A consumer toy brand needs a new character for its series: a robot that a child folds by hand into a monster truck and back. Pressing the robot's head plays a sound and lights its eyes. It is for children of four and over, who pose it, roll it, drop it and pull at it, indoors or on dry ground at 0 to 40 °C. It has no motor, and its hands carry nothing.

The robot must stand by itself and keep the pose it is given. A child must be able to trigger the sound without knocking the robot down, wherever the finger lands on the roof or bonnet. As a truck it rolls on four wheels and stays in one piece when pushed about. Parents change the cells with an ordinary screwdriver, and a child must not be able to reach them.

A contract toy moulder will make it. The moulder has no two-colour moulding, and its benches close products with hand drivers only.

| Need | Target or limit |
|---|---|
| Yearly volume | 60,000 |
| Cost ex works, packed | US$7 or less |
| Standing height, for the shelf tray | 240 mm or less |
| Mass | 350 g or less |
| Supply | 4.5 V, replaceable cells |
| Force to trigger sound, anywhere on roof or bonnet | 6 N or less |
| Press on the head's roof without the robot folding | 15 N |
| Arm joints, against the weight that they carry | hold at least 3 times |
| Pull that the closed truck front resists | 7 N |
| Toy safety (EN 71-1) | 90 N pull; 0.34 N m twist |
| Cell access (IEC 62115) | tool needed; fastener stays with its cover |

# The design

**What the child's hand asks for**

1. **The hardest press is on the roof's rear edge.** That edge lies at y = 25 mm and the knees at y = −6 mm, so 15 N there bends the knees with 15 × 31 = 465 N mm, or 233 N mm each. The hips, at y = 0, take 15 × 25 = 375 N mm, or 188 N mm each. The 90 N pull acts on every part that a child can grip, and the head is the easiest. The 0.34 N m twist acts on hips, knees and wrists.

**Making a truck out of limbs**

2. **The limbs are the chassis.** Forearms carry the front wheels (47 × 18 mm) and shins the rear ones (58 × 24 mm). With the hips folded 90° and the knees 30°, the wheelbase is 91 mm. The alternative is a rigid chassis worn on the robot's back. It would be 91 + 23.5 + 29 = 143.5 mm long and need its own tools, so the cost aim rules it out.

3. **The hands close the front.** They plug together as the bumper, each with a peg and a socket. A leaf in the left hand snaps into a groove in the right hand's peg, and should hold about 9 N. Grooves in the mudguards then slide under tabs on the chest, which take the front wheels' load off the friction joints.

**Legs that click, arms that drag**

4. **Hips and knees have detents every 30°.** Rubber friction pads give at most about 180 N mm a joint, so two knees would hold 360 / 31 = 12 N, short of 15 N. Acetal leaves snapping into notches should give 310 N mm at each knee and 200 at each hip. Moulded stops end each 90° swing.

5. **Shoulders and elbows are balls under rubber pads.** An arm needs free posing more than strength. A 13 mm ball at the shoulder and an 11 mm ball at the elbow are each pressed by a pad squeezed 1 mm. Two O-rings brake each wrist.

6. **Upper arms and thighs are PA6**, because necks, stubs and balls take the bending. The other shells are ABS, but for the PP wheels.

**A head that works wherever it is pressed**

7. **The head floats on one spring, with no guide.** A press on the bonnet's front lies 53 mm from the plunger. At a friction of 0.3, a sliding guide would need 2 × 0.3 × 53 = 32 mm of length to avoid jamming, and there are only 27 mm between deck and roof at the plunger. Instead the spring lifts four hooks against the torso. The head rocks on the far hooks, and a rubber-tipped plunger closes one switch.

8. **The spring sets the feel.** With 0.7 mm wire, a 9.3 mm mean diameter and four working coils, its rate is about 0.65 N/mm. Fitted 4.5 mm short, it gives 2.9 N. Adding 0.3 N for the stroke and 1.6 N for the switch makes 4.8 N over the spring. The cup's rim stops on the deck after 0.9 mm and takes any overload.

9. **The hooks must take the pull.** Each leg is 6 × 2.6 mm. With 22.5 N on each, 3.15 mm off its centre, a front leg sees 22.5 × 3.15 / 6.76 + 22.5 / 15.6 = 12 MPa. If only two hooks share the load, this doubles. A pull on the bonnet's front levers on the cup's rim and puts 90 × 59 / 29 = 183 N on the front pair: 49 MPa, about ABS's yield. A pull on the spoiler's rear edge puts 90 × 55.5 / 28 = 178 N on the rear pair, 2.8 mm off centre: 43 MPa. So all four legs must be thicker.

**Power in a crowded chest**

10. **Three LR44 cells.** AAA cells also give 4.5 V, but they are 44.5 mm long, and the back has only 43 mm between its lower screw towers and 39 mm below the power switch. Three also weigh about 34 g against 6 g.

11. **A 32 ohm speaker.** The cells have about 15 ohm inside. An 8 ohm speaker would pull them down to 4.5 × 8 / 23 = 1.6 V on peaks and put the eyes out. With 32 ohm they keep 3.1 V, and a 220 µF capacitor helps.

12. **No wire enters a limb.** Supply, speaker and eye leads end in plugs of 2, 3 and 4 ways, so none fits another's socket. The supply lead has 110 mm free, so the back can lie aside while it is plugged in.

**Pieces for this moulder**

- Injection moulding suits 60,000 a year. Walls are mostly 1.4 to 1.5 mm, with 0.55 to 0.7° of draft on most drawn faces.
- With no two-colour moulding, each colour is its own piece: blue shells, grey stacks and hands, black PP wheels, yellow hubs.
- Stacks and spoiler slide into slots in the cab on T-shaped keys, and the cab floor locks them, so they need no screws of their own.
- Axle, knee and wrist pins are cold-headed steel, knurled into one side of the joint. Heading is cheaper than turning at eight pins a toy.
- One tapping screw, ST2.2 × 9.5, serves 28 places. Only the battery door's is longer.
- Battery contacts are stamped phosphor bronze.
- Bought: speaker, two switches, LEDs, cells, plugs and sockets, rubber pads, O-rings, screws and the washer that keeps the door's screw.

**Order on the bench**

1. Head: lamps, stacks and spoiler into the cab, then floor, five screws, pad and spring.
2. Arms: O-rings on the hand, hand pinned into the forearm, upper arm laid in, elbow cover screwed on, wheel, pin and hub.
3. Legs: thigh pinned into the shin, knee detent, wheel, pin and hub, then the foot, which closes the shin.
4. Back: contacts and power switch.
5. Torso front: speaker and pads, head hooked in from above and slid forward, board into its rails, arms under their caps, legs, hip detent.
6. Plug in three leads, close the back with five screws, and fit cells and door. The back also locks the head's hooks.

For service, one captive screw opens the cell bay, and five open the torso.

**Check against the brief**

| Target | Verdict |
|---|---|
| 60,000 a year | Moulding, heading and stamping suit it; bench time is still to be worked out |
| US$7 | Not costed, and needs quotes before release; served by limbs as chassis, headed pins, one common screw and a single sensor |
| Height 240 mm | Met: about 210 mm |
| Mass 350 g | To be weighed: 270 to 310 g estimated |
| 4.5 V | Met: three 1.5 V cells |
| Trigger 6 N | To be tested: 4.8 N over the spring, about 3 N on the roof and 2 N on the bonnet |
| 15 N on the roof | To be tested: 2 × 200 / 25 = 16 N at the rear edge, where the hips give before the knees; from estimated clicks. Creep could use up that margin, so the hip leaf must be stiffer |
| Arms hold 3 times | To be tested: shoulder at least 85 N mm against 22, elbow 75 against 15, wrist 80 against 2 |
| Truck front 7 N | To be tested: about 9 N |
| 90 N pull | Missed at the bonnet's front and the spoiler's rear edge until all four hooks are thicker, then to be tested; the hooks see 12 MPa with even sharing. Wheels, arms and stacks aren't worked out yet |
| 0.34 N m twist | To be tested; joints slip or click until they meet their stops |
| Cell access | Met as drawn: screwed door, captive screw; whether the door survives drops is to be tested |
| No fall when pressed | Met at 6 N: the roof ends inside the heels, and at the bonnet's front, 6 mm past the toes, 36 N mm can't tip 2.6 N of robot |
| Rolling, drops, 0 to 40 °C | All four wheels touch down with the knees at 30°; drops to be tested, with impact-grade PP, as plain PP turns brittle near 0 °C |

Trade-offs I accept:

- The truck's cab leans 14° forward, because the folded legs put the rear axles 17 mm below the front ones, measured on the upright body, and the rear wheels are larger.
- The spoiler overhangs the heels, so a hard press on its rear edge tips the robot. I accept that only if the buyer doesn't count it as roof; otherwise it must be shorter.
- The eyes dim from about 7 to 4 mA each as the cells run down, and button cells need changing sooner than AAA.
- 29 screws, with the door's, cost bench time, but they suit hand drivers.

design.py (build123d, millimetres) builds the pieces and their assembly, and ends with product, the parts list, where each made piece names the folder of its shop programs. Its other words: bodies: what moves as one, the first standing still; joins: how the copies of a body hold; joints: a tree, each at 0 in the pose drawn; holds_by: the pair that keeps a setting, or hand, or load; stops: copies that meet at the end of a range; followers: pushed along until they touch; springs: their two ends; cables: drawn only; order: each copy with the way it comes from, and how far; show: about six seconds of the product at work; bends: pressed aside as the other moves; limbs: a latch, tab or flap that bends as part of its piece; yearly: how many are made in a year; spec: the ratings, loads, sizes and flows of such a product; turn: leaves its place by turning; tools: tool points with their payload. Part 1 of 3:

FILE: design.py
"""A hand-posed robot that folds into a monster truck, with lit eyes and sound when its head is pressed.

x is the robot's left, y its back, z up. Torso and head pieces share the body's datum, on the floor under the hips;
each limb piece has its origin on its own joint, but shin and foot in the middle of the sole. Handed pieces are drawn as left ones and mirrored.
"""

import math
from functools import cache

from build123d import *


# Moulding
WALL = 1.5
DRAFT, CORE_DRAFT = 0.7, 0.55  # degrees: on walls and bosses, on ribs and in bores
LEAN = 0.012  # DRAFT as a slope
LAND = 2.8  # the length of a bore's bearing face, which has no draft
EDGE = 0.6  # radius on the facets' edges
LINE_W, LINE_DEEP, DOT_D = 0.6, 0.35, 1.9  # panel and circuit lines
RUN = 0.2  # play on the diameter where a pin, stub or ball turns in a moulding
PIN_GRIP = 0.04  # on a steel pin's plain diameter; its knurl bites 0.2 more
SLIM = 0.93  # the share of WALL where 1.4 is enough
OPEN = -1  # in place of a wall's share: the hollow runs out through this facet

# Tapping screws ST2.2 in moulded bosses
SCREW_LONG, PILOT_D, CLEAR_D, HEAD_ROOM_D, BOSS_D, TOWER_D, SEAT = 9.5, 1.76, 2.4, 4.8, 4.6, 7.4, 1.6
SPIGOT, SPIGOT_PLAY, LEAD_IN, TIP_D, TIP_H = 1.5, 0.1, 0.3, 3.6, 1  # a boss locates what is screwed to it: its end, or for a leaf its tip, enters a counterbore

# Friction. A rubber pad presses each ball into its seat with 25 N: a shoulder holds 85 to 180 N mm against 22 from its arm's
# weight, an elbow 75 against 15. Two O-rings, stretched over spigots, brake each wrist (80 N mm against 2).
PAD_D, PAD_H, PAD_SQUEEZE, PAD_POCKET_D = 6, 4, 1, 6.4
RING_BORE, RING_CORD, RING_GROOVE, RING_DEEP = 4.5, 1.8, (4.7, 9.2), 1.3

# Clicks of hips and knees, every 30 degrees. A hip holds 200 N mm, a knee 310 against folding and 120 on its way back:
CLICKS, CLICK_DEEP, CLICK_PRELOAD, HIP_FLANK, KNEE_FLANK, LEAF_W, LEAF_HUB_T = 4, 0.5, 0.3, 30, 42, 11, 2.3

# Skeleton
LEFT, RIGHT = 1, -1
SHOULDER = (49.5, 0, 153)
UPPER_ARM = 38
WRIST = (-9.3, -55.5, 0.3)  # from the elbow
FRONT_AXLE = (-38.7, -11.5)  # y, z from the elbow
HIP = (26.3, 0, 99)
KNEE = (32.5, -6, 58.5)
REAR_AXLE = (-14, 57)  # y, z
FOOT_X = 38.5
THIGH_LEAN = math.degrees(math.atan2(HIP[1] - KNEE[1], HIP[2] - KNEE[2]))
THIGH_DROP = math.hypot(HIP[1] - KNEE[1], HIP[2] - KNEE[2])
HIP_SWING, KNEE_SWING, ELBOW_SWING, WRIST_SWING, TWIST = 90, 90, 90, 90, 45
ARM_SWING, ARM_SPREAD = (-42, 78), (0, 45)

# Poses of the arms in degrees: shoulder spread and swing (backward), elbow twist and opening, wrist opening
LEFT_POSE = (42, -22, 21, 6, 0)
RIGHT_POSE = (21, 15, -2, 2, 40)
BUMPER_POSE = (0, -7, 0, 7, 0)
PLUG_POSE = (0, -20, 0, 25, 0)  # the hands are plugged together here, and then pushed back under the tabs
RAISED_POSE, SWINGING_POSE = (45, -15, 0, 0, 90), (33, -9, 20, 0, 90)  # the arms clear the legs' wheels
TRUCK_KNEE = 30  # with the hips folded, all four wheels are then on the floor

# A facet is (a point on it, its outward normal, and its wall as a share of WALL where that is not 1).

# Cab
CHIN_Z, CAB_Z, CAB_BACK = 135, 162, 26
UNDERSIDE = [(-80, CHIN_Z), (-42.8, CHIN_Z), (-13.8, CAB_Z), (60, CAB_Z)]  # y, z
CAB_REAR = ((0, CAB_BACK, CAB_Z), (0, 1, 0.017))
CAB_SIDE, CABIN_REAR = ((27.2, 0, CHIN_Z), (1, 0, 0.017)), ((0, CAB_BACK - 0.3, CAB_Z), (0, 1, 0.017), 0.8)
BONNET = [
    CAB_SIDE,
    ((0, -57.2, 153), (0.21, -1, 0.017), 1.1),
    ((0, -57.2, 153), (0.21, -1, 0.17), 1.75),
    ((0, -52, 169.3), (0.045, -0.165, 1)),
    ((25.3, -46, 169.2), (1, -0.13, 0.8)),
    ((0, 0, 176), (0, 0, 1)),
    CAB_REAR,
    ((0, 0, CHIN_Z - 3), (0, 0, -1), OPEN),
]
CABIN = [
    ((0, -19.3, 175), (0.31, -1, 1.16), 1.2),
    ((0, -6.2, 187.3), (0.04, -0.32, 1)),
    ((0, 25, 196.4), (0.04, -0.2, 1)),
    ((24.4, -8, 175), (1, -0.04, 0.17), 1.15),
    ((23.9, -11.8, 175), (1, -0.7, 0.85)),
    ((21.3, 4, 189.6), (1, -0.3, 1)),
    CABIN_REAR,
    ((0, 0, 171), (0, 0, -1), OPEN),
]
EYE, EYE_HOLE_D, EYE_DEEP, BEZEL_D = (14.5, 157.3), 3.2, 1.5, 4.8  # x, z
BROW = [(0, 162), (6.3, 162.2), (20.2, 163.4), (20.2, 172), (0, 172)]  # half outlines: x, z
SNOUT = [(0, 151.8), (5.2, 152.3), (6, 161.6), (0, 161.4)]
EYE_RECESS = [(6.6, 161.7), (19.6, 162.9), (19.2, 153.9), (8.6, 153.6), (5.9, 153.6)]
LAMP_FRAME = [(9.4, 153), (18.2, 153), (18.1, 161.1), (11.8, 160.8)]
CHEEK = [(8, 153), (26, 152.4), (25.6, CHIN_Z - 1), (8, CHIN_Z - 1)]
MOUTH = [(0, 141.3), (5, 141.8), (7, 143.4), (7.2, 151.4), (0, 151.2)]
CHEEK_PAD, SIDE_LAMP = (18.4, 22.9, 139.6, 142.7), (22.5, 24.8, 156, 166.6)
BROW_LINES = [[(6.4, 162), (6.8, 171)], [(12.4, 162.5), (12.9, 171)]]
CHIN_NOTCH, FLOOR_CHIN_Z = 6.6, 137.3
FLOOR = [(-80, FLOOR_CHIN_Z), (-40.3, FLOOR_CHIN_Z), *UNDERSIDE[2:]]  # y, z of its underside
WINDSCREEN = [(0, -18.6), (17.5, -13.1), (21, -9.4), (19.2, -1.2), (0, -7)]  # half outlines: x, y
VISOR = [(0, -7), (19.2, -1.2), (19, 1), (0, -4.6)]
BONNET_STRIP = [(0, -53.5), (7, -52), (7.1, -18.6), (0, -20.8)]
VENT_PAD = [(8.6, -44), (19.6, -38), (20.5, -17), (8.6, -20.5)]
VENTS = [[(10.8, -38 + 5.5 * k), (17.4, -34.5 + 5.5 * k)] for k in range(3)]
SCOOP_LINES = [[(-3.2, -40 + 3.2 * k), (3.2, -40 + 3.2 * k)] for k in range(5)]
ROOF_PANEL = [(0, -4), (13.8, 0.4), (14.2, 22), (0, 22)]
ROOF_WEDGE = [(15.8, 1.5), (16.6, 1.5), (17.8, 11), (20.6, 14), (21, 23), (15.8, 23)]
SIDE_WINDOW = [(-3.5, 177.6), (11.5, 177.6), (11.5, 190), (5, 187.6)]  # y, z
REAR_PILLAR = [(13.5, 175), (24.5, 175), (24.5, 194), (13.5, 191.6)]
CHIN_SCREW = (0, -50.6, FLOOR_CHIN_Z)  # under its head
HOOK_SCREWS = [(side * x, y, z) for x, y, z in ((19.5, -18, 162.6), (11.5, 17.5, 164.2)) for side in (LEFT, RIGHT)]  # sunk in cups beside the hooks
FLOOR_WINDOWS, BRACE_T, BRACE_TOP = [(-13, 13, -38, -16.5), (-4, 4, 7, 14), (10, 19.5, -8, 7), (-19.5, -10, -8, 7)], 1.2, 167  # x, y; the eyes' lead passes the second
KEY_NECK, KEY_HEAD, KEY_PLAY = 4.6, 7.6, 0.15  # T-keys of the spoiler
STACK_NECK, STACK_HEAD, STACK_FLANGE, STACK_KEY_TOP = 7.6, 15, 11.6, 174.2  # and of the stacks
KEY_GRIP = 0.02  # the keys are a light push fit: so much on each face that bears
DOUBLER_X, DOUBLER_HALF = 24.2, 11  # the cab's wall is thicker round a stack's key
LAMP_BOARD, LAMP_BOARD_Y = (38, 10, 1), -47
LED_Y, LED_PITCH = -48.8, 2.54

# The head floats on one spring, which lifts its four hooks against the torso. Wherever it is pressed, it rocks on the far hooks
# and its plunger closes the switch: with 5 N over the spring, 3 N on the roof, 2 N on the bonnet.
PRESS, NOD, SWITCH_GAP = 0.9, 2, 0.2  # the plunger's stroke, of which its pad takes what the switch leaves; degrees on the rear hooks
HOOK_X, HOOK_T, HOOK_LIP, HOOK_PLAY = (17, 23), 2.6, 2.8, 0.2
FRONT_HOOK, REAR_HOOK = (-25, 142.2), (19, 158.7)  # y of the leg's front, z of the lip's top
HOOK_WAY, HOOK_SWING, HOOK_WINDOW_TOP = 3, 0.9, 153.6  # the head goes in from above and slides forward; the back then locks it
PLUNGER_Y, PLUNGER_D, PLUNGER_Z, PLUNGER_SLOT = -4, 6.4, 157, 7
SPRING_D, SPRING_WIRE, SPRING_FREE, SPRING_FITTED, SPRING_COILS = 10, 0.7, 13, 8.5, 4

# Exhaust stack, from its foot
STACK_AT, STACK_LEAN = (33.7, 3, 165), 3.5
STACK_D, STACK_H, PIPE_D, PIPE_Z, PIPE_BEND, PIPE_OUT = 9.6, 30.6, 6.2, 37.4, 3.6, 8.2
STACK_HOLES, STACK_HOLE_D, STACK_DIMPLES = (8.6, 16.3, 24.2), 3.4, (12.4, 27.9)
STACK_NOTCH = [(-1, -0.2), (1.2, 2.6), (2.2, 5.8), (6, 7.2), (6, -2), (-1, -2)]  # x, z where the foot clears the shoulder
KEY_BACK, KEY_CORE = 21.3, (3.6, 5.4)  # x of the key inside the cab; width and height of the hollow in its neck

# Spoiler
WING_AT, WING_RISE, WING_T, WING_HALF = (26, 199.2), 0.54, 1.8, 42.6  # y, z of the middle of its front edge
WING_BACK = [(0, 41.8), (15, 42.4), (30, 44), (44.9, 42.4)]  # x, y
WING_RIB, WING_PANEL = [(17.1, 26.4), (19.1, 26.4), (16.2, 42.2), (14.2, 42.2)], [(0, 27.2), (15.8, 27.2), (15, 31), (0, 31)]
WING_STAY = [(0, 191), (9.5, 191), (12.5, 166), (23, 166), (26.5, 176), (31, 187), (34.5, 199.6), (0, 199.6)]  # x, z
TIP_RIB, TIP_RIB_T, TIP_RIB_DEEP = [(32.2, 27), (41.5, 41)], 1.6, 5.6  # x, y; it runs under the wing from the stay to the tip
SPOILER_KEY_X, SPOILER_KEY_TOP = 16, 190  # its keys run up the cab's back to take a knock on the wing
KEY_HEAD_Y, KEY_LUG, KEY_SEAT = (22.25, 24.04), (4.2, 3), (2.4, 2.1)  # a key's head; width and height of the lug above it, and of its foot's seat on the floor

# Torso
SEAM_Y, BACK_Y, DECK_Z, PAULDRON_Z, TROUGH_X = 25, 32, 160, 137.3, 27.9
PARTING = [(0, 60), (0, 128), (SEAM_Y, 136.5), (SEAM_Y, 200)]  # y, z
FRONT_END = ((0, SEAM_Y + 4, 0), (0, 1, 0), OPEN)
CHEST = [
    ((0, -42, 131), (0, -1, -0.42)),
    ((10, -42, 131), (0.39, -1, -0.48)),
    ((25, -37, 132.6), (1, -0.48, -0.43)),
    ((41, 0, 134), (1, -LEAN, -0.42)),
    ((41.2, 0, 134), (1, -LEAN, 0)),
    ((0, 0, 108.2), (0, -0.035, -1)),
    ((0, -12, DECK_Z), (0, -0.93, 1)),
    ((0, SEAM_Y, DECK_Z + 0.2), (0, -LEAN, 1)),
    FRONT_END,
]
BACK = [
    ((41, 0, 134), (1, LEAN, -0.42), SLIM),
    ((41.5, SEAM_Y, 134), (1, LEAN, 0), SLIM),
    ((0, 0, 108.2), (0, LEAN, -1), SLIM),
    ((0, SEAM_Y, DECK_Z + 0.2), (0, LEAN, 1), SLIM),
    ((0, BACK_Y, 0), (0, 1, 0)),
    ((38, BACK_Y, 134), (1, 1, 0)),
    ((0, -4, 0), (0, -1, 0), OPEN),
]
UNDER = ((0, SEAM_Y, PAULDRON_Z), (0, -LEAN, -1))
TROUGH = ((TROUGH_X, SEAM_Y, 0), (-1, -LEAN, 0))
PLATE_WAY = (0.5, -1, -0.12)  # the three shoulder plates face the same way
COLLAR = ((35, -32.6, 160), (0.12, -1, 0))
PAULDRON = [
    [((51.5, -22, 138), PLATE_WAY), ((0, SEAM_Y, 168.4), (0, -0.183, 1)), ((51.5, -21, 138), (1, -LEAN, -0.71)), ((50.6, -22.4, 138), (1, -0.7, -0.66)),
     ((70, SEAM_Y, 0), (1, -0.05, 0)), ((0, -31, 0), (0, -1, 0)), ((36, 0, 0), (-1, -LEAN, 0), 0), UNDER, FRONT_END],
    [((51.5, -23.7, 138), PLATE_WAY), ((0, SEAM_Y, 171.4), (0, -0.172, 1)), ((42, -27, 138), (1, -LEAN, -0.75)), ((40.4, -29.2, 138), (1, -0.6, -0.71)),
     ((62, SEAM_Y, 0), (1, -0.04, 0)), ((0, -31.5, 0), (0, -1, 0)), ((30.5, 0, 0), (-1, -LEAN, 0), 0), UNDER, FRONT_END],
    [((51.5, -25.4, 138), PLATE_WAY), ((0, SEAM_Y, 174), (0, -0.147, 1)), ((34.4, -32, 138), (1, -LEAN, -0.53)), ((32.6, -34.8, 138), (1, -0.6, -0.52)),
     ((49.6, SEAM_Y, 0), (1, -0.025, 0)), COLLAR, TROUGH, UNDER, FRONT_END],
]
CHANNEL_SIDE, CHANNEL_FLOOR = ((34.8, SEAM_Y, 0), (1, LEAN, 0)), ((0, SEAM_Y, 162.6), (0, LEAN, -1))
CHANNELS = [  # between the cab and the shoulder, under the stack
    [((35, SEAM_Y, 165), (1, LEAN, -0.75)), ((0, SEAM_Y, 164), (0, LEAN, -1))],
    [CHANNEL_SIDE, CHANNEL_FLOOR],
    [CHANNEL_SIDE, ((0, -18, 162), (0, 0.45, -1)), ((0, -18, 162), (0, 1, -0.1)), ((0, 0, 152.6), (0, LEAN, -1))],
    [CHANNEL_SIDE, ((0, -28.5, 152), (0, 1, -0.2)), ((0, 0, 152.6), (0, LEAN, -1))],
]
ARM_HOLE = [(42.2, 125), (42.2, 141), (46, 147), (57, 151.4), (75, 151.4), (75, 125)]  # x, z
SWING_HOLE, SWING_HOLE_Y = (42.2, 75, 125, 157.2), 4.6  # behind the shoulder's ball
SIDE_WALL, SIDE_WALL_Y = (40.9, 43, 139.3, 157), 6.6  # x, z; it closes the chest there
# As a truck, each mudguard lies with a groove under a tab of the chest, which carries the front wheel's load and keeps its line
TAB_X, TAB_T, TAB_Y, TAB_Z, TAB_PLAY = 37.5, 2.2, -30, 132.6, 0.15
ARCH = [(0, 120.4), (6.7, 120.4), (9.4, 115), (12.8, 111.6), (16.6, 109.6), (16.6, 104), (0, 104)]  # cut in the chest plate
PELVIS_X, BELT_AXIS_Y, BELT_Z = 17.4, 11.9, 94.4
BELLY = [(24.9, BELT_Z), (24.9, 101.4), (24.2, 101.6), (24.2, 102.2), (27, 102.6), (33, 104.3), (38.5, 107.4), (42, 112.4), (45.3, 118), (46.8, 123)]  # radius, z
BELLY_ROOM = [(22.9, BELT_Z + WALL), (22.9, 103.7), (26.7, 104.2), (32.4, 105.8), (37.4, 108.6), (40.6, 113.2), (43.8, 118.6), (45.2, 123)]
RUMP_Y = 14
CROTCH = [(0, 11.6), (5.6, 11.6), (6.5, 12.4), (8.3, 12.4), (10.2, 10.6), (12.1, 7), (13.3, 2)]  # x, radius about the belt's lower edge
CROTCH_ROOM = [(0, 10.1), (8.2, 10.1), (9, 9.6), (10.7, 6.4), (11.7, 2)]
BUCKLE, NAVEL = (-6.7, 6.7, 94.6, 101.4), [(0, 102.4), (6.1, 102.4), (6.1, 107), (3.7, 112.4), (0, 112.4)]
SOUND_HOLES, SOUND_HOLE_D = [(0, 129.5), (0, 123.3), (0, 117.2), (6.6, 123.3), (-6.6, 123.3)], 2.2
TORSO_SCREWS = [(32.3, -6, 143.5), (-32.3, -6, 143.5), (25.4, -6, 120), (-25.4, -6, 120)]  # where boss and tower meet
SPEAKER_D, SPEAKER_AT = 27, (0, -21, 123.3)
TACT_W, TACT_BODY, TACT_H, TACT_D, TACT_TRAVEL = 6, 3.5, 5, 3.5, 0.25  # 6 x 6 x 5 tact switch
BOARD = (28, 22, 1.2)
BOARD_AT = (0, 2, PLUNGER_Z - PAD_H - SWITCH_GAP - TACT_H - BOARD[2])
SOCKETS = {"Supply": (2, -8.2), "Speaker": (3, -1), "Eyes": (4, 7.2)}  # JST SH at the board's rear edge: ways, x; no plug fits another's socket
HEADER_Y, HEADER_DEEP, HEADER_H, PLUG_LONG, PLUG_IN, PLUG_H, WAY_PITCH = 10.2, 4.25, 2.95, 5, 3, 2, 1  # the first is of their mouths, on the board
WIRE_D, CLIP_D, CLIP_AT, CLIP_Y = 0.8, 2.2, (20, 140), 24  # 30 AWG; two posts in the back grip the supply's lead
LEAD_GRIP, PLUG_GRIP = (5, 170), 0.04  # y, z where two posts in the cab grip the eyes' lead; a plug's friction lock, on its width
SLIDER, SLIDER_Z, KNOB, KNOB_TRAVEL = (8.6, 3.7, 3.6), 151.5, 1.5, 2  # SS12D00 slide switch

# Battery bay for three LR44 cells (IEC 60086, 11.6 x 5.4)
CELL_D, CELL_H, CELL_Y, CELL_Z = 11.6, 5.4, 24.3, 124
WELL_X, WELL_R, DOOR_X, DOOR_Z, DOOR_SCREW_Z, DOOR_SLIDE, DOOR_TAB = 11.6, 6, 14, (108.7, 135.5), 112.4, 2.2, 8
DOOR_SCREW_LONG, DOOR_SEAT_Y, DOOR_CUP_Y, DOOR_TUBE_D, DOOR_TUBE_Y = 13, 30.1, 28.9, 7.2, 22.6
KEEPER_D, KEEPER_T = 4.5, 0.4  # the washer rides out with the screw, 6.3 up the door's tube; the screw is free after 5.4, and stays in the door
SIGN_AT, SIGN_W, CELL_SIGN = (9.2, 113.4), 4.4, [(-2.4, 131.2), (0.4, 131.2), (0.4, 131.9), (1.4, 131.9), (1.4, 133.9), (0.4, 133.9), (0.4, 134.6), (-2.4, 134.6)]  # polarity, to IEC 62115
CONTACT_X, CONTACT_Y, CONTACT_W, CONTACT_T, CONTACT_R = 16.2, 15, 5, 0.3, 0.6
CONTACT_BENDS, CONTACT_RUNS, CONTACT_END = (72, 45), (10.4, 8.4, 3), 21.2  # foot, leaf and lead-in; each leaf is drawn 0.8 into its cell, and still presses on cells 5.0 high
CELL_STOP_X, CELL_STOP_Y, CELL_STOP_Z = 8.5, 25.8, 4.1  # ribs each side of a contact stop the cells in a fall: their face, top and outer side
CONTACT_EYE, CONTACT_EYE_D = 3.3, 1  # solder hole, from the screw

# Shoulder and elbow balls
SHOULDER_BALL, SHOULDER_NECK, ELBOW_BALL, ELBOW_NECK, NECK_PLAY = 13, 7, 11, 6, 0.2
SOCKET_D, SOCKET_BORE, SOCKET_GAP, SOCKET_WEB = 17, 11.2, 0.3, 1.2  # the ball lies in a screwed cap, and has play between the chest's two lips
CAP_H, CAP_BORE, CAP_EAR, CAP_EAR_D, ROOF_STEP = 6, 8.4, 10, 6.9, (60, 163)  # x, z where the outer boss is tied
PAD_OFF, PAD_RIM_Y, PAD_CORE_D = 1.3, -8.4, 4  # the pad stands clear of the neck
ARM_RIBS = [(SHOULDER_NECK / 2, 10.2), (5.2, 12.4), (6.4, 16.4), (7.1, 17), (7.3, 17.6), (7.3, 19.8), (6.8, 20.4), (6.8, 26), (7.2, 26.5), (7.2, 28.8), (6.7, 29.4),
            (ELBOW_NECK / 2 + 0.5, 29.6), (ELBOW_NECK / 2, 30.1)]  # radius, way down

# Forearm, from the elbow
INNER_X, PLATE_T, GUARD_AXIS, WHEEL_ROOM = -15.5, 1.5, (-44, -22), 0.9
GUARD = [(INNER_X, 45.8), (10, 45.4), (14, 42), (16.6, 36)]  # x, radius
GUARD_ROOM = [(INNER_X - 1, 44.3), (9.4, 43.9), (12.8, 41.1), (15.1, 35.6)]
FOREARM_FRONT, GUARD_BACK = -61.5, -18
GUARD_FACETS = [
    ((0, FOREARM_FRONT, 0), (LEAN, -1, 0)),
    ((0, FOREARM_FRONT, 11), (LEAN, -1, 0.24)),
    ((10.6, FOREARM_FRONT, 0), (0.7, -1, 0.06)),
    ((10, GUARD_BACK, 15), (-LEAN, 1, 0), OPEN),
    ((10, GUARD_BACK, 15), (0.5, 1, 0), OPEN),
    ((0, 0, -0.5), (LEAN, 0, -1), OPEN),
    ((0, GUARD_BACK, 12.5), (LEAN, 0.32, -1), OPEN),
]
FORK_Z, FORK_X, FORK_BACK, LUG_BOTTOM, BULKHEAD_Y, PIN_SHELF_Z = 10.2, -3.3, -49.5, -18.5, -27, 20
LUG_FACETS = [GUARD_FACETS[0], ((0, FOREARM_FRONT, -14.4), (-LEAN, -1, -0.8)), ((0, 0, LUG_BOTTOM), (-LEAN, 0, -1)), ((INNER_X, 0, 0), (-1, 0, 0)), ((PLATE_T, 0, 0), (1, 0, 0)), ((0, 0, 0), (0, 0, 1))]
LUG_ROOM = [(FOREARM_FRONT + 1.3, 3), (FOREARM_FRONT + 1.3, -13.9), (-57.5, LUG_BOTTOM + WALL), (-20, LUG_BOTTOM + WALL), (-20, 3)]  # y, z
LUG_SCOOP = (INNER_X - 3, -8, -16.2, -12.2)  # x, z
DISC_R, DIMPLE_R = 22.1, 16.2
GUARD_LINES = [[(7.1, -50.2), (7.1, -41), (4.6, -38), (4.6, -25)], [(0.4, -50.2), (0.4, -38), (1.6, -36), (1.6, -24)], [(-3.8, -43.8), (-3.8, -39), (-6.6, -39)],
               [(-8.3, -49), (-8.3, -44), (-6.6, -42), (-6.6, -34), (-3.6, -31), (-3.6, -23)], [(-11.4, -46.3), (-11.4, -43), (-8.3, -44)], [(-10.5, -31), (-10.5, -27), (-7.5, -24)], [(8, -33), (8, -22)]]  # x, y
FRONT_PANELS = [(-3.1, 6.8, 6.2, 10.6), (-3.1, 6.8, 1.4, 5.7)]  # x, z
GUARD_SLOT, GUARD_SLOT_Y = (10.2, 13.5, 13.8, 21), -53.5
ELBOW_R, COVER_X, COVER_SCREW, COVER_PEG, COVER_BOSS = 8, -16.5, (-14, 0), (-21, -6), -8
SPINE_T, SPINE_X, SPINE_PLAY = 1.4, -7, 0.3  # a rib on the forearm's plate, from the elbow through the bulkhead to the fork
COVER_FACE = ((COVER_X, -24, 0), (-1, 0.13, 0.1))  # it leans to clear the chest
COVER_CORNERS = [(BULKHEAD_Y + 0.4, -13), (BULKHEAD_Y + 0.4, 15.4)]
COVER_NOTCH, COVER_NOTCH_X = [(-9, 5), (-9, 14), (1.8, 14), (0, 5)], -7.8  # under the end of the upper arm
ELBOW_SLOT = [(-3.3, 0), (-4.8, 12), (12, 12), (12, -3.6), (0, -3.3)]  # y, z
ELBOW_SCREW, ELBOW_BOSS_X, ELBOW_LUG_X, ELBOW_SEAT_D = (3.6, -8.2), -9.8, 4, 7.8  # a second screw, beyond the ball; the ball bears outside this circle
COVER_LINES = [[(-24.5, 11.5), (-5.5, 5.4)], [(-24.5, 1.5), (-18.5, 0.8)], [(-15, -3.6), (-15.5, -8.4)]]

# Hand, from the wrist
TONGUE_R, TONGUE_HALF, TONGUE_Z, HAND_Z, HAND_ROOT, HAND_TIP, HAND_FRONT = 5.7, 6, 9.9, 13, -9.1, -39.9, -7.4
HAND_PLAN = [(HAND_ROOT, HAND_FRONT), (HAND_ROOT, 11), (-13, 13.6), (-19.4, 11.4), (-21.4, 1), (-24, -3.4), (-28, -3), (-31, 1), (-31.6, 9), (-36.6, 10), (HAND_TIP, 6), (HAND_TIP, HAND_FRONT)]
THUMB = [(HAND_ROOT - 0.3, -4.4), (HAND_ROOT - 0.3, 10.7), (-13, 13.2), (-19, 11), (-20, 5.4), (-17.4, 0.6), (-17, -4.8)]
THUMB_Z, THUMB_LINES = 16.3, [[(-9.6, 7.6), (-17.6, 1.6)], [(-11, 11.4), (-19.8, 5.6)]]
THUMB_SLOT = [(-18, -4.4), (-18.4, 0), (-19.9, 0), (-21.8, -4.4)]
GRILLE_X, GRILLE_Z, GRILLE_RIBS, GRILLE_DEEP = -14.2, (-10.2, 7.2), 6, 1.5
PEG, PEG_Y, PEG_Z, PEG_LONG, PEG_PLAY, PEG_TAPER = (6.6, 5), 0, (4.2, -6.8), 5.4, 0.2, 4
# A leaf in the left hand's fingers snaps into a groove of the right hand's peg, and holds the bumper shut with 9 N
CATCH_X, CATCH_Y, CATCH_BEVEL, CATCH_FLANK = (-37.2, -34.1), (2.9, 5), 0.4, 55
RIDGE_X, PEG_GROOVE, CATCH_PRELOAD = -36.4, 0.25, 0.25
HEEL_POCKET = [(-4.8, -4.2), (-4.8, 4.2), (-10.6, 4.2), (-10.6, 9.8), (-13.2, 11.6), (-17.8, 9.9), (-18.6, 5), (-16.6, 1), (-16.4, -4.2)]
PALM_POCKET = [(-15, -4.4), (-15, 4), (-19.2, 4), (-19.9, 0.4), (-22.8, -4.4)]
THUMB_POCKET = [(-11.4, -2.4), (-11.4, 4), (-11.4, 9.2), (-13.2, 10.6), (-17, 9.2), (-17.7, 5.4), (-15.4, 1.2), (-15.1, -2.4)]
FINGER_POCKET = [(-29.2, -4.5), (-32.4, 0.4), (-33, 7.7), (-36, 8.5), (-38.4, 5.6), (-38.4, -4.5)]
FINGER_GAPS, FINGER_GAP_Y, SEAM_W, SEAM_DEEP = (-6.4, 0, 6.4), (4.8, 8.4), 0.4, 0.15

# Thigh, from the hip
HIP_BALL, STUB_D, STUB_BORE, FLANGE_D, FLANGE_X, HIP_WALL_X = 17.2, 8.6, 3.6, 11, (10.6, 13.6), 13.8  # flange and wall: x on the body
THIGH_R, THIGH_GROOVE, THIGH_RIB, THIGH_RIBS, THIGH_START = 7.4, 0.6, 4.9, 5, 7.6
EYE_R, EYE_HALF, EYE_POCKET, EYE_WEB = 6, 6.8, (2.9, 4.3), 2.6  # the knee's eye, and the radii of the pockets in its ends
# Two lugs on the stub meet one ledge in the pelvis, at each end of the hip's swing, and bear 20 N at the sole
CAM_X, CAM_R, LEDGE_T, CRADLE_X, JOURNAL_D = 5.4, 5, 3.6, (2.6, 5.2), 6.4  # x on the body
CRADLE_RIM, CRADLE_WEB, CRADLE_TIE = 2.2, 7.2, 4  # a cradle's rim and the web that backs it, from its seat; the height of its tie to the detent's boss
CRADLE_PAD = (3, 4.4, -1.5, 1.5)  # x, z on the hip detent, which closes the cradle behind
STOP_LUG, STOP_R = [(-8, -LEDGE_T / 2), (-6.6, -4.8), (-2.4, -4.2), (-2.4, -LEDGE_T / 2)], 8.4  # y, z of the lower lug; the room that the lugs turn in
HIP_LEAF_Y, HIP_LEAF_T, HIP_LEAF_TIP_W = 5.7, (1.65, 1.2), 5.4  # a tapered leaf: thickness at root and tip
KNEE_LEAF_AT, KNEE_LEAF_T, KNEE_LEAF_TAIL = (KNEE[0], -19.8, 52.2), (1.9, 1.15), 3.3  # its screw's place on its top face

# Shin and foot, from the middle of the sole
SHIN_FRONT = ((0, -26.5, 0), (0, -1, 0.017), 1.5)
SHIN_REAR = ((0, 32, 0), (0, 1, 0.35), SLIM)
SHIN_INNER = ((-23.5, 0, 0), (-1, 0, 0.072), SLIM)
SHIN_BOTTOM = ((0, 0, -3), (0, 0, -1), OPEN)
HEEL_LAND_Y = 31.6  # a flat for the gate
COLUMN_X, HEEL_Z, KNEE_BAND_Z, WHEEL_ARCH_R = 4.4, 42, 47.5, 31
SHIN_COLUMN = [SHIN_FRONT, SHIN_REAR, SHIN_INNER, ((-20.1, -25, KNEE_BAND_Z), (-1, -0.03, 0.235), SLIM), ((COLUMN_X, 0, 58), (1, 0, LEAN), SLIM), SHIN_BOTTOM]
SHIN_TOPS = [[((0, -25, 74), (0, 0.5, 1)), ((0, 4, 0), (0, 1, 0))], [((0, 12, 60), (0, 0.21, 1))]]
SHIN_BLOCK = [SHIN_FRONT, SHIN_REAR, SHIN_INNER, ((22.9, -26.5, 0), (1, -0.05, 0.08), SLIM), ((COLUMN_X, 0, HEEL_Z), (LEAN, 0, 1)), SHIN_BOTTOM]
KNEE_SLOT, KNEE_PAD_Z = (-14.6, 2.2, -11.2, 2), 62.2  # x, y of the opening over the knee, whose front edge stops the thigh
FOLD_SLOT, FOLD_SLOT_Z = [(-14.6, -1.4), (2.2, -1.4), (2.2, 26), (-17.2, 26), (-16.6, 12), (-15.6, 3)], 49.6  # its floor stops the folded thigh
KNEE_PLATE = [(-10.7, 47), (3.2, 47), (3, 62.4), (-9.8, 62.4)]  # x, z
KNEE_PLATE_LINE = [[(-7.6, 47.4), (-6.6, 57), (-0.2, 57), (0.4, 47.4)]]
KNEE_POCKET, KNEE_TAB = (-10.9, 2.4, 37.9, 46.6), (-8.4, -1.4, -24.4, -20.4)
TOE_RECESS = [(0, 4.6), (20.4, 4.6), (16.2, 23.4), (0, 23.4)]
SHIN_LINES = [[(-18.5, 32.6), (-18.2, 46.6)], [(-14.7, 26.9), (-14.7, 46.6)], [(-11.4, 31.8), (-14.7, 36)], [(-8, 24.9), (-8, 29.4), (-5.2, 32.4), (-5.2, 37.4)], [(0.6, 28.2), (0.4, 37.4)], [(3.2, 26.2), (3.1, 37.4)]]
SIDE_LINES = [[(-16, 7), (21, 7), (20, 20)], [(-8.5, 18), (-3, 12), (20.6, 12)], [(4, 17), (7, 20), (20, 20)]]  # y, z
INNER_LINES = [[(17, 20), (17, 31), (12, 34), (12, 42)], [(17, 27), (20.4, 27)], [(-23, KNEE_BAND_Z - 0.6), (13.6, KNEE_BAND_Z - 0.6)]]
FOOT_SCREWS, FOOT_CUP_Z = [(14, -15), (15, 5), (-13, 20)], 9
TOE_Y, TOE_BACK, TOE_HALF, TOE_R, RIM_Z, RIM_R, INSTEP_RISE = -51.5, -25.3, 19.2, 14, 4, 14.6, 24
NECK_T, NECK_BACK, SOLE_RIBS, SOLE_RIB_BACK = 3, -10, (-18.2, -4, 8), 14  # they carry the toe into the sole
NECK_SLOTS, NECK_SLOT = (-13.6, -7.8, 2, 13), 4.4  # they core the neck from below
INSTEP_PANEL = (-9, 9, -33.4, -29.8)  # x, y
TOE_SEAM = [(16.9, -26.6), (16.7, -30.6), (17.3, -32), (16.9, -36.7), (0, -36.7)]  # from the shin round the toe cap

# Wheels: diameter, width, hub diameter
FRONT_WHEEL, REAR_WHEEL = (47, 18, 31), (58, 24, 39)
FRONT_WHEEL_X, REAR_WHEEL_X = PLATE_T + 1, 46.6
TYRE_R, TYRE_T, HUB_BOLTS, AXLE_COLLAR_D = 5, 1.2, 20, 10.8
SLEEVE_D, SLEEVE_LONG, END_PLAY, AXLE_PLAY, AXLE_BOSS_D, RIB_DEEP = 6.2, 15, 0.2, 0.2, 6, 5
AXLE_PAD = (1.3, 6, -26, -10, 48.5)  # x, y and lower edge: the shin's wall is doubled behind the rear axle
HUB_PLAY, CLIP_W, CLIP_T, BARB, CLIP_ANGLES = 0.15, 4, 1.15, 0.4, (60, 180, 300)  # each of the hub's clips catches under a ledge on a rib

# Steel pins: diameter, length, head diameter, head height
AXLE_PIN, KNEE_PIN, WRIST_PIN = (3, 26, 5.4, 1.2), (3, 20, 5, 1), (2.5, 32, 3.1, 0.8)


def box(u0, u1, v0, v1):
    return [(u0, v0), (u1, v0), (u1, v1), (u0, v1)]


def whole(half):
    """A symmetric outline from its half, which starts and ends on the centre line."""
    points = half + [(-u, v) for u, v in half[-2:0:-1]]
    return [p for k, p in enumerate(points) if p[0] or p[1] != points[k - 1][1]]


def flipped(points):
    return [(-u, v) for u, v in points]


def outline(points, corner=0):
    area = sum(a[0] * b[1] - b[0] * a[1] for a, b in zip(points, points[1:] + points[:1]))
    with BuildSketch() as shape:
        Polygon(*(points if area > 0 else points[::-1]), align=None)
        if corner:
            fillet(shape.vertices(), corner)
    return shape.sketch


def both(*outlines, corner=0):
    """The outlines with their mirror images."""
    with BuildSketch() as shape:
        for points in outlines:
            add(outline(points, corner))
            add(outline(flipped(points), corner))
    return shape.sketch


def discs(places, d):
    with BuildSketch() as shape:
        with Locations(*places):
            Circle(d / 2)
    return shape.sketch


def lines(paths, width=LINE_W, dot=0):
    """Round-ended lines; with dot, each starts at a round pad like a circuit track."""
    with BuildSketch() as shape:
        for path in paths:
            for a, b in zip(path, path[1:]):
                with Locations(((a[0] + b[0]) / 2, (a[1] + b[1]) / 2)):
                    SlotCenterToCenter(math.dist(a, b), width, rotation=math.degrees(math.atan2(b[1] - a[1], b[0] - a[0])))
        if dot:
            add(discs([path[0] for path in paths], dot))
    return shape.sketch


def across(axis, at):
    """The sketch plane across an axis: its coordinates are y, z across x; x, z across y; x, y across z."""
    return {"x": Plane.YZ.offset(at), "y": Plane.XZ.offset(-at), "z": Plane.XY.offset(at)}[axis]


def prism(axis, start, end, shape, taper=0, corner=0):
    """An outline extruded from start to end along an axis, narrowing by taper degrees."""
    way = math.copysign(1, end - start) * (-1 if axis == "y" else 1)
    with BuildPart() as body:
        extrude(outline(shape, corner) if isinstance(shape, list) else shape, abs(end - start), dir=(0, 0, way))
        if taper:
            draft(body.faces().filter_by(Axis.Z, reverse=True), Plane.XY, way * taper)
    return body.part.moved(across(axis, start).location)


def rod(axis, start, end, at, d, taper=0):
    """A round boss or bore, d across at its start."""
    return prism(axis, start, end, discs([at], d), taper)


def pilot(axis, start, deep, at):
    """The hole that a tapping screw cuts its thread in."""
    return rod(axis, start, start + deep, at, PILOT_D, CORE_DRAFT)


def turned(axis, at, profile):
    """A profile of (radius, place along the axis) revolved about that axis through at."""
    way = -1 if axis == "y" else 1
    with BuildPart() as body:
        revolve(Plane.XZ * outline([(r, way * s) for r, s in profile]), Axis.Z)
    return body.part.moved(across(axis, 0).location * Pos(*at))


def counterbore(axis, floor, way, at):
    """The socket, with its lead-in, for the end of a boss that comes from this way."""
    r, mouth = (BOSS_D + SPIGOT_PLAY) / 2, floor + way * SPIGOT
    return turned(axis, at, [(0, floor), (r, floor), (r, mouth - way * LEAD_IN), (r + LEAD_IN, mouth), (0, mouth)])


def leaf_tip(axis, shoulder, way, at, play=0):
    """The tip of a boss, which locates a leaf; with play, its seat in the leaf."""
    r, end = (TIP_D + play) / 2, shoulder + way * (TIP_H + play)
    return turned(axis, at, [(0, shoulder), (r, shoulder), (r, end - way * LEAD_IN), (r - 0.2, end), (0, end)])


def ball(at, d, poles="x"):
    with BuildPart() as body:
        with Locations(Pos(*at) * across(poles, 0).location):
            Sphere(d / 2)
    return body.part


def crease(edge, body):
    """The angle between the two facets that meet at an edge."""
    a, b = (face.normal_at(edge @ 0.5) for face in body.faces() if any(edge.is_same(e) for e in face.edges()))
    return a.get_angle(b)


def faceted(facets, inset=0, symmetric=False, edge=0):
    """A block trimmed to its facets; with inset, the room inside walls of that thickness."""
    with BuildPart() as block:
        Box(300, 300, 600)
        for at, out, *share in facets:
            for side in (1, -1) if symmetric and out[0] else (1,):
                face = Plane((side * at[0], *at[1:]), z_dir=(side * out[0], *out[1:]))
                split(bisect_by=face.offset(-inset * (share[0] if share else 1)), keep=Keep.BOTTOM)
        if edge:
            fillet([e for e in block.edges() if crease(e, block.part) > 25 and e.length > 6], edge)
    return block.part


def way_in(axis, outside, inside):
    return Vector(*(math.copysign(axis == name, inside - outside) for name in "xyz"))


def sunk(body, axis, outside, inside, shape, deep, corner=0):
    """What a recess of even depth takes from a body's face."""
    with BuildPart() as recess:
        add(prism(axis, outside, inside, shape, corner=corner))
        add(body.moved(Location(way_in(axis, outside, inside) * deep)), mode=Mode.SUBTRACT)
    return recess.part


def raised(body, axis, outside, inside, shape, high, corner=0):
    """A panel of even height on a body's face."""
    with BuildPart() as panel:
        add(prism(axis, outside, inside, shape, corner=corner))
        add(body.moved(Location(way_in(axis, outside, inside) * -high)), mode=Mode.INTERSECT)
    return panel.part


def cut(*tools):
    add(list(tools), mode=Mode.SUBTRACT)


def mirrored(piece):
    with BuildPart() as other:
        mirror(piece, about=Plane.YZ)
    return other.part


def pair(body):
    return [body, mirrored(body)]


# Head


def under(edge, lift=0):
    """All that lies under a stepped edge, given from the front to the back."""
    return prism("x", -70, 70, [(y - 0.4 * lift, z + lift) for y, z in edge] + [(60, 100), (-80, 100)])


@cache
def cab_body(inset=0):
    with BuildPart() as body:
        add(faceted(BONNET, inset, symmetric=True, edge=0 if inset else EDGE))
        add(faceted(CABIN, inset, symmetric=True))
    return body.part


def on_facet(facet, axis, z):
    """Where a leaning wall stands along an axis, at this height."""
    (at, out, *_), k = facet, "xy".index(axis)
    return at[k] - (z - at[2]) * out[2] / out[k]


def slot_half(neck, top, z=CAB_Z - 1):
    return neck / 2 + KEY_PLAY + LEAN * (top - z)


def key_slots():
    """Slots in the cab's side and rear walls, open below, for the T-keys of stacks and spoiler."""
    half, rear_half = slot_half(STACK_NECK, STACK_KEY_TOP), slot_half(KEY_NECK, SPOILER_KEY_TOP)
    side = prism("z", CAB_Z - 1, STACK_KEY_TOP + KEY_PLAY, box(23, 30, STACK_AT[1] - half, STACK_AT[1] + half), DRAFT)
    rear = prism("z", CAB_Z - 1, SPOILER_KEY_TOP + KEY_PLAY, box(SPOILER_KEY_X - rear_half, SPOILER_KEY_X + rear_half, 22, 29), DRAFT)
    return pair(side) + pair(rear)


@cache
def make_cab():
    skin, eyes = cab_body(), [EYE, (-EYE[0], EYE[1])]
    with BuildPart() as cab:
        add(skin)
        # Bonnet, windscreen and roof
        add(raised(skin, "z", 205, 166, whole(BONNET_STRIP), 0.5))
        add(raised(skin, "z", 205, 166, both(VENT_PAD), 0.3))
        add(raised(skin, "z", 205, 180, whole(ROOF_PANEL), 0.5))
        cut(sunk(skin, "z", 205, 166, lines(VENTS + [flipped(v) for v in VENTS], 2.2), 0.4))
        cut(sunk(skin, "z", 205, 166, lines(SCOOP_LINES, 1.4), 0.1))
        cut(sunk(skin, "z", 205, 170, whole(WINDSCREEN), 0.8))
        cut(sunk(skin, "z", 205, 180, both(ROOF_WEDGE), 0.4))
        add(raised(skin, "z", 205, 185.4, whole(VISOR), 0.9) - cab_body(WALL / 2))
        # Side windows and rear pillars
        add(pair(raised(faceted(CABIN, symmetric=True), "x", 35, 20, REAR_PILLAR, 0.7)))
        cut(*pair(sunk(skin, "x", 35, 18, SIDE_WINDOW, 0.6, corner=0.8)))
        # Face
        add(raised(skin, "y", -65, -49, whole(BROW), 0.9))
        add(raised(skin, "y", -65, -49, whole(SNOUT), 0.6))
        add(raised(skin, "y", -65, -49, both(CHEEK), 1.1))
        cut(sunk(skin, "y", -65, -48, both(EYE_RECESS), EYE_DEEP))
        add(raised(skin, "y", -65, -49, both(LAMP_FRAME, corner=0.8), 0.7 - EYE_DEEP))
        cut(sunk(skin, "y", -65, -48, discs(eyes, BEZEL_D), EYE_DEEP - 0.1))
        cut(sunk(skin, "y", -65, -47, both(box(*SIDE_LAMP), corner=1), 1.1))
        cut(sunk(skin, "y", -65, -49, whole(MOUTH), 0.5))
        cut(sunk(skin, "y", -65, -49, both(box(*CHEEK_PAD)), -0.5))
        cut(sunk(skin, "y", -65, -50, lines(BROW_LINES + [flipped(v) for v in BROW_LINES]), -0.3))
        # Hollow, open below
        cut(cab_body(WALL), under(UNDERSIDE))
        add(pair(prism("z", CAB_Z + WALL + 0.1, 175, box(DOUBLER_X, 25.8, STACK_AT[1] - DOUBLER_HALF, STACK_AT[1] + DOUBLER_HALF), -DRAFT) & cab_body(WALL / 2)))
        cut(*key_slots())
        cut(prism("y", -65, -45, discs(eyes, EYE_HOLE_D)))
        cut(prism("y", -65, -50, box(-CHIN_NOTCH, CHIN_NOTCH, CHIN_Z - 3, FLOOR_CHIN_Z), corner=1))
        # Bosses for the floor's screws, the front one on a rib
        add(prism("y", CHIN_SCREW[1], -58, whole([(0, 139), (0.6, 139), (0.8, 153), (2.2, 158), (2.4, 168), (0, 168)])) & cab_body(WALL / 2))
        for (x, y, z), floor, deep in [(CHIN_SCREW, WALL, 12), *((screw, SEAT, 8.5) for screw in HOOK_SCREWS)]:
            add(rod("z", z + floor, 200, (x, y), BOSS_D - 0.2, -CORE_DRAFT) & cab_body(WALL / 2))
            cut(pilot("z", z + floor, deep, (x, y)))
    return cab.part


def deck(y):
    """The height of the torso's top."""
    return DECK_Z + 0.2 + LEAN * (y - SEAM_Y)


def floor_height(y):
    return min(CAB_Z, CAB_Z + (y - FLOOR[2][0]) * (CAB_Z - FLOOR_CHIN_Z) / (FLOOR[2][0] - FLOOR[1][0]))


SPRING_Z = deck(PLUNGER_Y + PLUNGER_SLOT / 2)


def hook_windows():
    """Through the floor, over the hooks' lips."""
    return [window for y, z in (FRONT_HOOK, REAR_HOOK) for window in pair(prism("z", z, 170, box(HOOK_X[0] - 0.2, HOOK_X[1] + 0.2, y - HOOK_LIP - 0.4, y), -DRAFT))]


def key_seat():
    """A rib of the floor, notched for the foot of a spoiler's key."""
    (wide, high), low = KEY_SEAT, CAB_Z + WALL
    taper = math.tan(math.radians(CORE_DRAFT)) * (SPOILER_KEY_TOP - low - high / 2) + KEY_GRIP
    front, back, top = KEY_HEAD_Y[0] + taper, KEY_HEAD_Y[1] - taper, low + high
    notch = [(front, low), (back, low), (back, top - 2 * LEAD_IN), (back + LEAD_IN, top), (front - LEAD_IN, top), (front, top - 2 * LEAD_IN)]
    with BuildPart() as seat:
        add(prism("z", CAB_Z, top, box(SPOILER_KEY_X - wide / 2, SPOILER_KEY_X + wide / 2, REAR_HOOK[0] + 1, CAB_BACK - 0.2), CORE_DRAFT))
        cut(prism("x", SPOILER_KEY_X - wide, SPOILER_KEY_X + wide, notch))
    return seat.part


def plunger_hollow():
    top, r = SPRING_Z + SPRING_FITTED + WALL, PLUNGER_D / 2 - 1.3
    return turned("z", (0, PLUNGER_Y), [(0, PLUNGER_Z + WALL), (r, PLUNGER_Z + WALL), (r + 0.05, CAB_Z), (r + 0.7, CAB_Z + 1), (r + 0.8, top), (0, top)])

@cache
def make_cab_floor():
    """Closes the cab, and carries its hooks and its plunger but for the chin."""
    lamp_z, seat, cup = EYE[1] - LAMP_BOARD[1] / 2, SPRING_Z + SPRING_FITTED, SPRING_D / 2 + 0.4
    rim, pilot_r = deck(PLUNGER_Y + cup) + PRESS, SPRING_D / 2 - SPRING_WIRE - 0.2
    with BuildPart() as floor:
        add(under(FLOOR, WALL))
        add(faceted(BONNET, WALL + 0.2, symmetric=True), mode=Mode.INTERSECT)
        cut(*(prism("z", CAB_Z + 3, CHIN_Z, box(*window), DRAFT, corner=2) for window in FLOOR_WINDOWS))
        # Cups of the screws, braced to the spring's cup and tied to the hooks
        for x, y, z in HOOK_SCREWS:
            add(rod("z", z + SEAT, 150, (x, y), TOWER_D, -DRAFT))
            short = (BOSS_D + BRACE_T + 0.6) / 2 / math.hypot(x, y - PLUNGER_Y)
            add(prism("z", BRACE_TOP, 150, lines([[(0, PLUNGER_Y), (x * (1 - short), y - (y - PLUNGER_Y) * short)]], BRACE_T), -CORE_DRAFT))
        (front_x, front_y, front_z), _, (rear_x, _, rear_z), _ = HOOK_SCREWS
        add(pair(prism("z", front_z + SEAT - 0.4, 150, box(front_x - 0.8, front_x + 0.8, FRONT_HOOK[0], front_y - 3), -CORE_DRAFT)))
        add(pair(prism("z", rear_z + SEAT - 0.2, 150, box(rear_x, HOOK_X[1], REAR_HOOK[0] - 0.2, REAR_HOOK[0] + 1.8), -CORE_DRAFT)))
        # Seats for the spoiler's keys
        add(pair(key_seat()))
        # Posts that grip the eyes' lead
        add(pair(rod("z", LEAD_GRIP[1] + 2, CAB_Z, (WIRE_D + CLIP_D / 2, LEAD_GRIP[0]), CLIP_D, -CORE_DRAFT)))
        cut(under(FLOOR))
        # Lugs beside the chin screw
        add(pair(prism("z", FLOOR_CHIN_Z + 0.5, CHIN_Z - 2, box(3.7, 6.2, -53.8, -45), 2, corner=0.8)))
        # Fingers that hold the lamp board up and forward
        add(pair(prism("z", FLOOR_CHIN_Z + 0.5, lamp_z - 0.1, box(7, 9, LAMP_BOARD_Y - 2.6, LAMP_BOARD_Y + 3.6), DRAFT)))
        add(pair(prism("z", lamp_z - 0.2, lamp_z + 7, box(7.25, 8.75, LAMP_BOARD_Y + 0.05, LAMP_BOARD_Y + 3.3), DRAFT)))
        # Hooks, which point forward
        for y, z in (FRONT_HOOK, REAR_HOOK):
            add(pair(prism("z", floor_height(y + HOOK_T) + 0.4, z - HOOK_T, box(*HOOK_X, y - HOOK_LIP, y + HOOK_T), CORE_DRAFT)))
        cut(*hook_windows())
        # The spring's cup, whose rim stops the head on the deck, and the plunger inside it
        add(turned("z", (0, PLUNGER_Y), [(0, rim), (cup + 1.2, rim), (cup + 1.3, CAB_Z + 0.5), (cup + 1.2, seat + WALL), (0, seat + WALL)]))
        cut(turned("z", (0, PLUNGER_Y), [(0, rim), (cup, rim), (cup - 0.1, seat), (0, seat)]))
        add(turned("z", (0, PLUNGER_Y), [(0, PLUNGER_Z), (PLUNGER_D / 2 - 0.05, PLUNGER_Z), (PLUNGER_D / 2, rim + 0.4), (pilot_r - 0.1, rim + 1.4), (pilot_r, seat), (0, seat)]))
        cut(plunger_hollow(), rod("z", 130, 140, CHIN_SCREW[:2], CLEAR_D))
        for x, y, z in HOOK_SCREWS:
            cut(rod("z", z, 150, (x, y), HEAD_ROOM_D, -DRAFT), rod("z", z, z + SEAT, (x, y), CLEAR_D))
    return floor.part


def stack_at(side):
    return Pos(side * STACK_AT[0], *STACK_AT[1:]) * Rot(0, -side * STACK_LEAN, 0)


def stack_bores():
    """The hollows of a stack, from its foot, from its mouth and from the back of its key."""
    foot = turned("z", (0, 0), [(0, -6), (3.3, -6), (2.9, STACK_H - WALL), (1.6, STACK_H - WALL), (1.5, PIPE_Z - 2.6), (0, PIPE_Z - 2.6)])
    (wide, high), key = KEY_CORE, (stack_at(LEFT).inverse() * Pos(KEY_BACK, STACK_AT[1], (STACK_AT[2] + STACK_KEY_TOP) / 2 - 0.3)).position
    neck = prism("x", key.X - 1, -STACK_D / 2 - 0.2, box(-wide / 2, wide / 2, key.Z - high / 2, key.Z + high / 2), 1, corner=0.8)
    return foot, rod("x", PIPE_OUT + 4, 2.6, (0, PIPE_Z), PIPE_D - 2.4, DRAFT), neck


def key_face(x, z, bottom, top, away):
    """A face of a stack's key through x, z: it leans like the cab's side, and ends in a lead-in."""
    lean, land = CAB_SIDE[1][2], top - 2 * LEAD_IN
    return [(x - lean * (bottom - z), bottom), (x - lean * (land - z), land), (x - lean * (top - z) + away * LEAD_IN, top)]


@cache
def make_left_stack():
    with BuildPart() as stack:
        with BuildLine(Plane.XZ) as centre:
            FilletPolyline((0, STACK_H - 1), (0, PIPE_Z), (PIPE_OUT, PIPE_Z), radius=PIPE_BEND)
        with BuildSketch(Plane.XY.offset(STACK_H - 1)):
            Circle(PIPE_D / 2)
        sweep(path=centre.wire())
        # Ribs of the bent pipe
        for k in range(2, 11):
            with Locations(Plane(centre.wire() @ (k / 11), x_dir=(0, 1, 0), z_dir=centre.wire() % (k / 11))):
                Torus(PIPE_D / 2 + 0.1, 0.3, mode=Mode.SUBTRACT)
        add(turned("z", (0, 0), [(0, 0), (STACK_D / 2, 0), (STACK_D / 2, STACK_H - 0.6), (STACK_D / 2 - 0.6, STACK_H), (0, STACK_H)]))
        cut(*(prism("y", 0, way * STACK_D, STACK_NOTCH, -1) for way in (1, -1)))
        # Bracket and T-key, upright on the cab's wall, which head and flange grip beside the neck
        upright = stack_at(LEFT).inverse()
        y, low, top = STACK_AT[1], CAB_Z + WALL + 0.1, STACK_KEY_TOP + 0.1
        grip = KEY_GRIP + math.tan(math.radians(CORE_DRAFT)) * STACK_NECK / 2
        outer, inner = on_facet(CAB_SIDE, "x", low) - grip, DOUBLER_X + grip
        flange = [(28.7, low + 1.3), *key_face(outer, low, low + 1.3, 176.6, 1), (28.7, 176.6)]
        neck = [(KEY_BACK + 1, low + 1.2), (31.2, low + 1.2), (30.6, 176.5), (27.5, 176.5), (27.5, STACK_KEY_TOP), (KEY_BACK + 1, STACK_KEY_TOP)]
        head = [(KEY_BACK, low + 0.1), *key_face(inner, low, low + 0.1, top, -1), (KEY_BACK, top)]
        for shape, wide in ((neck, STACK_NECK), (flange, STACK_FLANGE), (head, STACK_HEAD)):
            add([prism("y", y, y + way * wide / 2, shape, CORE_DRAFT).moved(upright) for way in (1, -1)])
        # Between them the neck is a wedge, tapered like its slot
        half = slot_half(STACK_NECK, STACK_KEY_TOP, low + 1.5) + KEY_GRIP
        add(prism("z", low + 1.5, STACK_KEY_TOP - LEAD_IN, box(KEY_BACK + 1, 27.5, y - half, y + half), DRAFT).moved(upright))
        cut(*stack_bores())
        cut(*(rod("y", -6, 0, (0, z), STACK_HOLE_D, 1) for z in STACK_HOLES))
        cut(prism("y", -8, 0.6 - STACK_D / 2, discs([(0, z) for z in STACK_DIMPLES], 2.8)))
    return stack.part


def make_right_stack():
    return mirrored(make_left_stack())


def wing_plane(lift=0):
    return Plane((0, WING_AT[0], WING_AT[1] + lift), z_dir=(0, -WING_RISE, 1))


@cache
def make_spoiler():
    y0, z0 = WING_AT
    with BuildPart() as wing:
        with BuildSketch(Plane.XY.offset(190)):
            with BuildLine():
                back = Spline(*flipped(WING_BACK)[:0:-1], *WING_BACK)
                Polyline(back @ 1, (WING_HALF, y0), (-WING_HALF, y0), back @ 0)
            make_face()
        extrude(amount=30, dir=(0, 0, 1))
        split(bisect_by=wing_plane(WING_T / 2), keep=Keep.BOTTOM)
        split(bisect_by=wing_plane(-WING_T / 2), keep=Keep.TOP)
    # An end plate is thickest in the wing's own plane
    sides = [((WING_HALF + 0.9 * out, y0, z0), (out, -0.14 * out - 0.05 * WING_RISE * up, 0.05 * up)) for out in (1, -1) for up in (1, -1)]
    rim = [((0, y0 - 1, z0 - WING_RISE), (0, -1, 0.3)), ((0, y0 - 1, z0 - WING_RISE), (0, -1, -0.3)), ((0, y0, z0 + 2), (0, -WING_RISE, 1)), ((0, 0, 210), (0, 0, 1)),
           ((0, y0 + 18.5, z0 + 10), (0, 1, 0.05)), ((0, y0 + 18.5, z0 + 10), (0, 1, -0.3)), ((0, y0, z0 - 1.8), (0, 0.36, -1))]
    with BuildPart() as spoiler:
        add(wing.part)
        add(raised(wing.part, "z", 220, 195, both(WING_RIB, corner=0.7), 1.6))
        cut(sunk(wing.part, "z", 220, z0 + 3.4, both(box(19.5, 41, 32, 33), box(0, 14.5, 32, 33)), 0.5))
        cut(sunk(wing.part, "z", 220, z0 + 0.4, whole(WING_PANEL), 0.4))
        add(pair(faceted(sides + rim)))
        # The stay stands against the cab's back
        with BuildPart() as stay:
            add(prism("z", z0 + 1, 160, box(-40, 40, y0 + 0.05, y0 + 2.15), CORE_DRAFT))
            add(prism("y", y0 - 1, y0 + 4, whole(WING_STAY)), mode=Mode.INTERSECT)
        # Ribs under the wing's tips
        y1 = TIP_RIB[1][1] + 1
        z1 = z0 + WING_RISE * (y1 - y0)
        add(pair(prism("z", z1, z0 - TIP_RIB_DEEP, lines([TIP_RIB], TIP_RIB_T), CORE_DRAFT) & prism("x", 0, 50, [(y0, z0 - TIP_RIB_DEEP), (y1, z1 - WING_T), (y1, z1), (y0, z0)])))
        # T-keys: the cab's back lies between each head and a lug above it
        (wide, high), face = KEY_LUG, on_facet(CABIN_REAR, "y", SPOILER_KEY_TOP + KEY_PLAY) - KEY_GRIP
        lug = [(y0 + 1, SPOILER_KEY_TOP), (face, SPOILER_KEY_TOP), (face, SPOILER_KEY_TOP + high - 2 * LEAD_IN), (face + LEAD_IN, SPOILER_KEY_TOP + high), (y0 + 1, SPOILER_KEY_TOP + high)]
        for x in (SPOILER_KEY_X, -SPOILER_KEY_X):
            add(prism("z", SPOILER_KEY_TOP, 166, box(x - KEY_NECK / 2, x + KEY_NECK / 2, 22.8, y0 + 1.2), DRAFT))
            add(prism("z", SPOILER_KEY_TOP, CAB_Z + WALL + 0.1, box(x - KEY_HEAD / 2, x + KEY_HEAD / 2, *KEY_HEAD_Y), CORE_DRAFT))
            add(prism("x", x - wide / 2, x + wide / 2, lug))
    return spoiler.part


# Torso


def front_side(shift=0):
    """All that lies in front of the seam between the torso's halves."""
    return prism("x", -110, 110, [(y + shift, z) for y, z in PARTING] + [(-90, 200), (-90, 60)])


def pelvis_band(inset, way):
    """The pelvis' width, drafted toward the front (way -1) or the back (way 1)."""
    return faceted([((PELVIS_X, 0, 0), (1, way * LEAN, 0)), ((0, 0, BELT_Z), (0, way * LEAN, -1)), ((0, -2 * way, 0), (0, -way, 0), OPEN)], inset, symmetric=True)


@cache
def crotch(inset=0):
    """The bowl under the belt, with the round ends of the hip bearings."""
    half = [(r + WALL - inset, x + (WALL - inset) * bool(x)) for x, r in CROTCH_ROOM] if inset else [(r, x) for x, r in CROTCH]
    reach, radius = PELVIS_X - 0.1 - inset / WALL * (PELVIS_X - 0.1 - HIP_WALL_X), FLANGE_D / 2 + 2.1 - inset
    with BuildPart() as bowl:
        add(turned("x", (0, BELT_Z), [(0, half[-1][1]), *half[:0:-1], *((r, -x) for r, x in half[1:]), (0, -half[-1][1])]))
        split(bisect_by=Plane.XY.offset(BELT_Z + 2), keep=Keep.BOTTOM)
        add(turned("x", HIP[1:], [(0, -reach), (3.5, -reach), (radius, 0.2 - reach), (radius, reach - 0.2), (3.5, reach), (0, reach)]))
    return bowl.part


@cache
def belly(inset=0):
    profile = [(r + WALL - inset, z - WALL + inset) for r, z in BELLY_ROOM] if inset else BELLY
    with BuildPart() as body:
        add(turned("z", (0, BELT_AXIS_Y), [(0, BELT_Z - 1), (profile[0][0], BELT_Z - 1), *profile[1:], (0, profile[-1][1])]).rotate(Axis((0, BELT_AXIS_Y, 0), (0, 0, 1)), 90))
        add(pelvis_band(inset, -1), mode=Mode.INTERSECT)
    return body.part


@cache
def pauldron(inset=0):
    with BuildPart() as body:
        for plate in PAULDRON:
            add(faceted(plate, inset))
        cut(*(faceted(channel, -inset) for channel in CHANNELS))
    return body.part
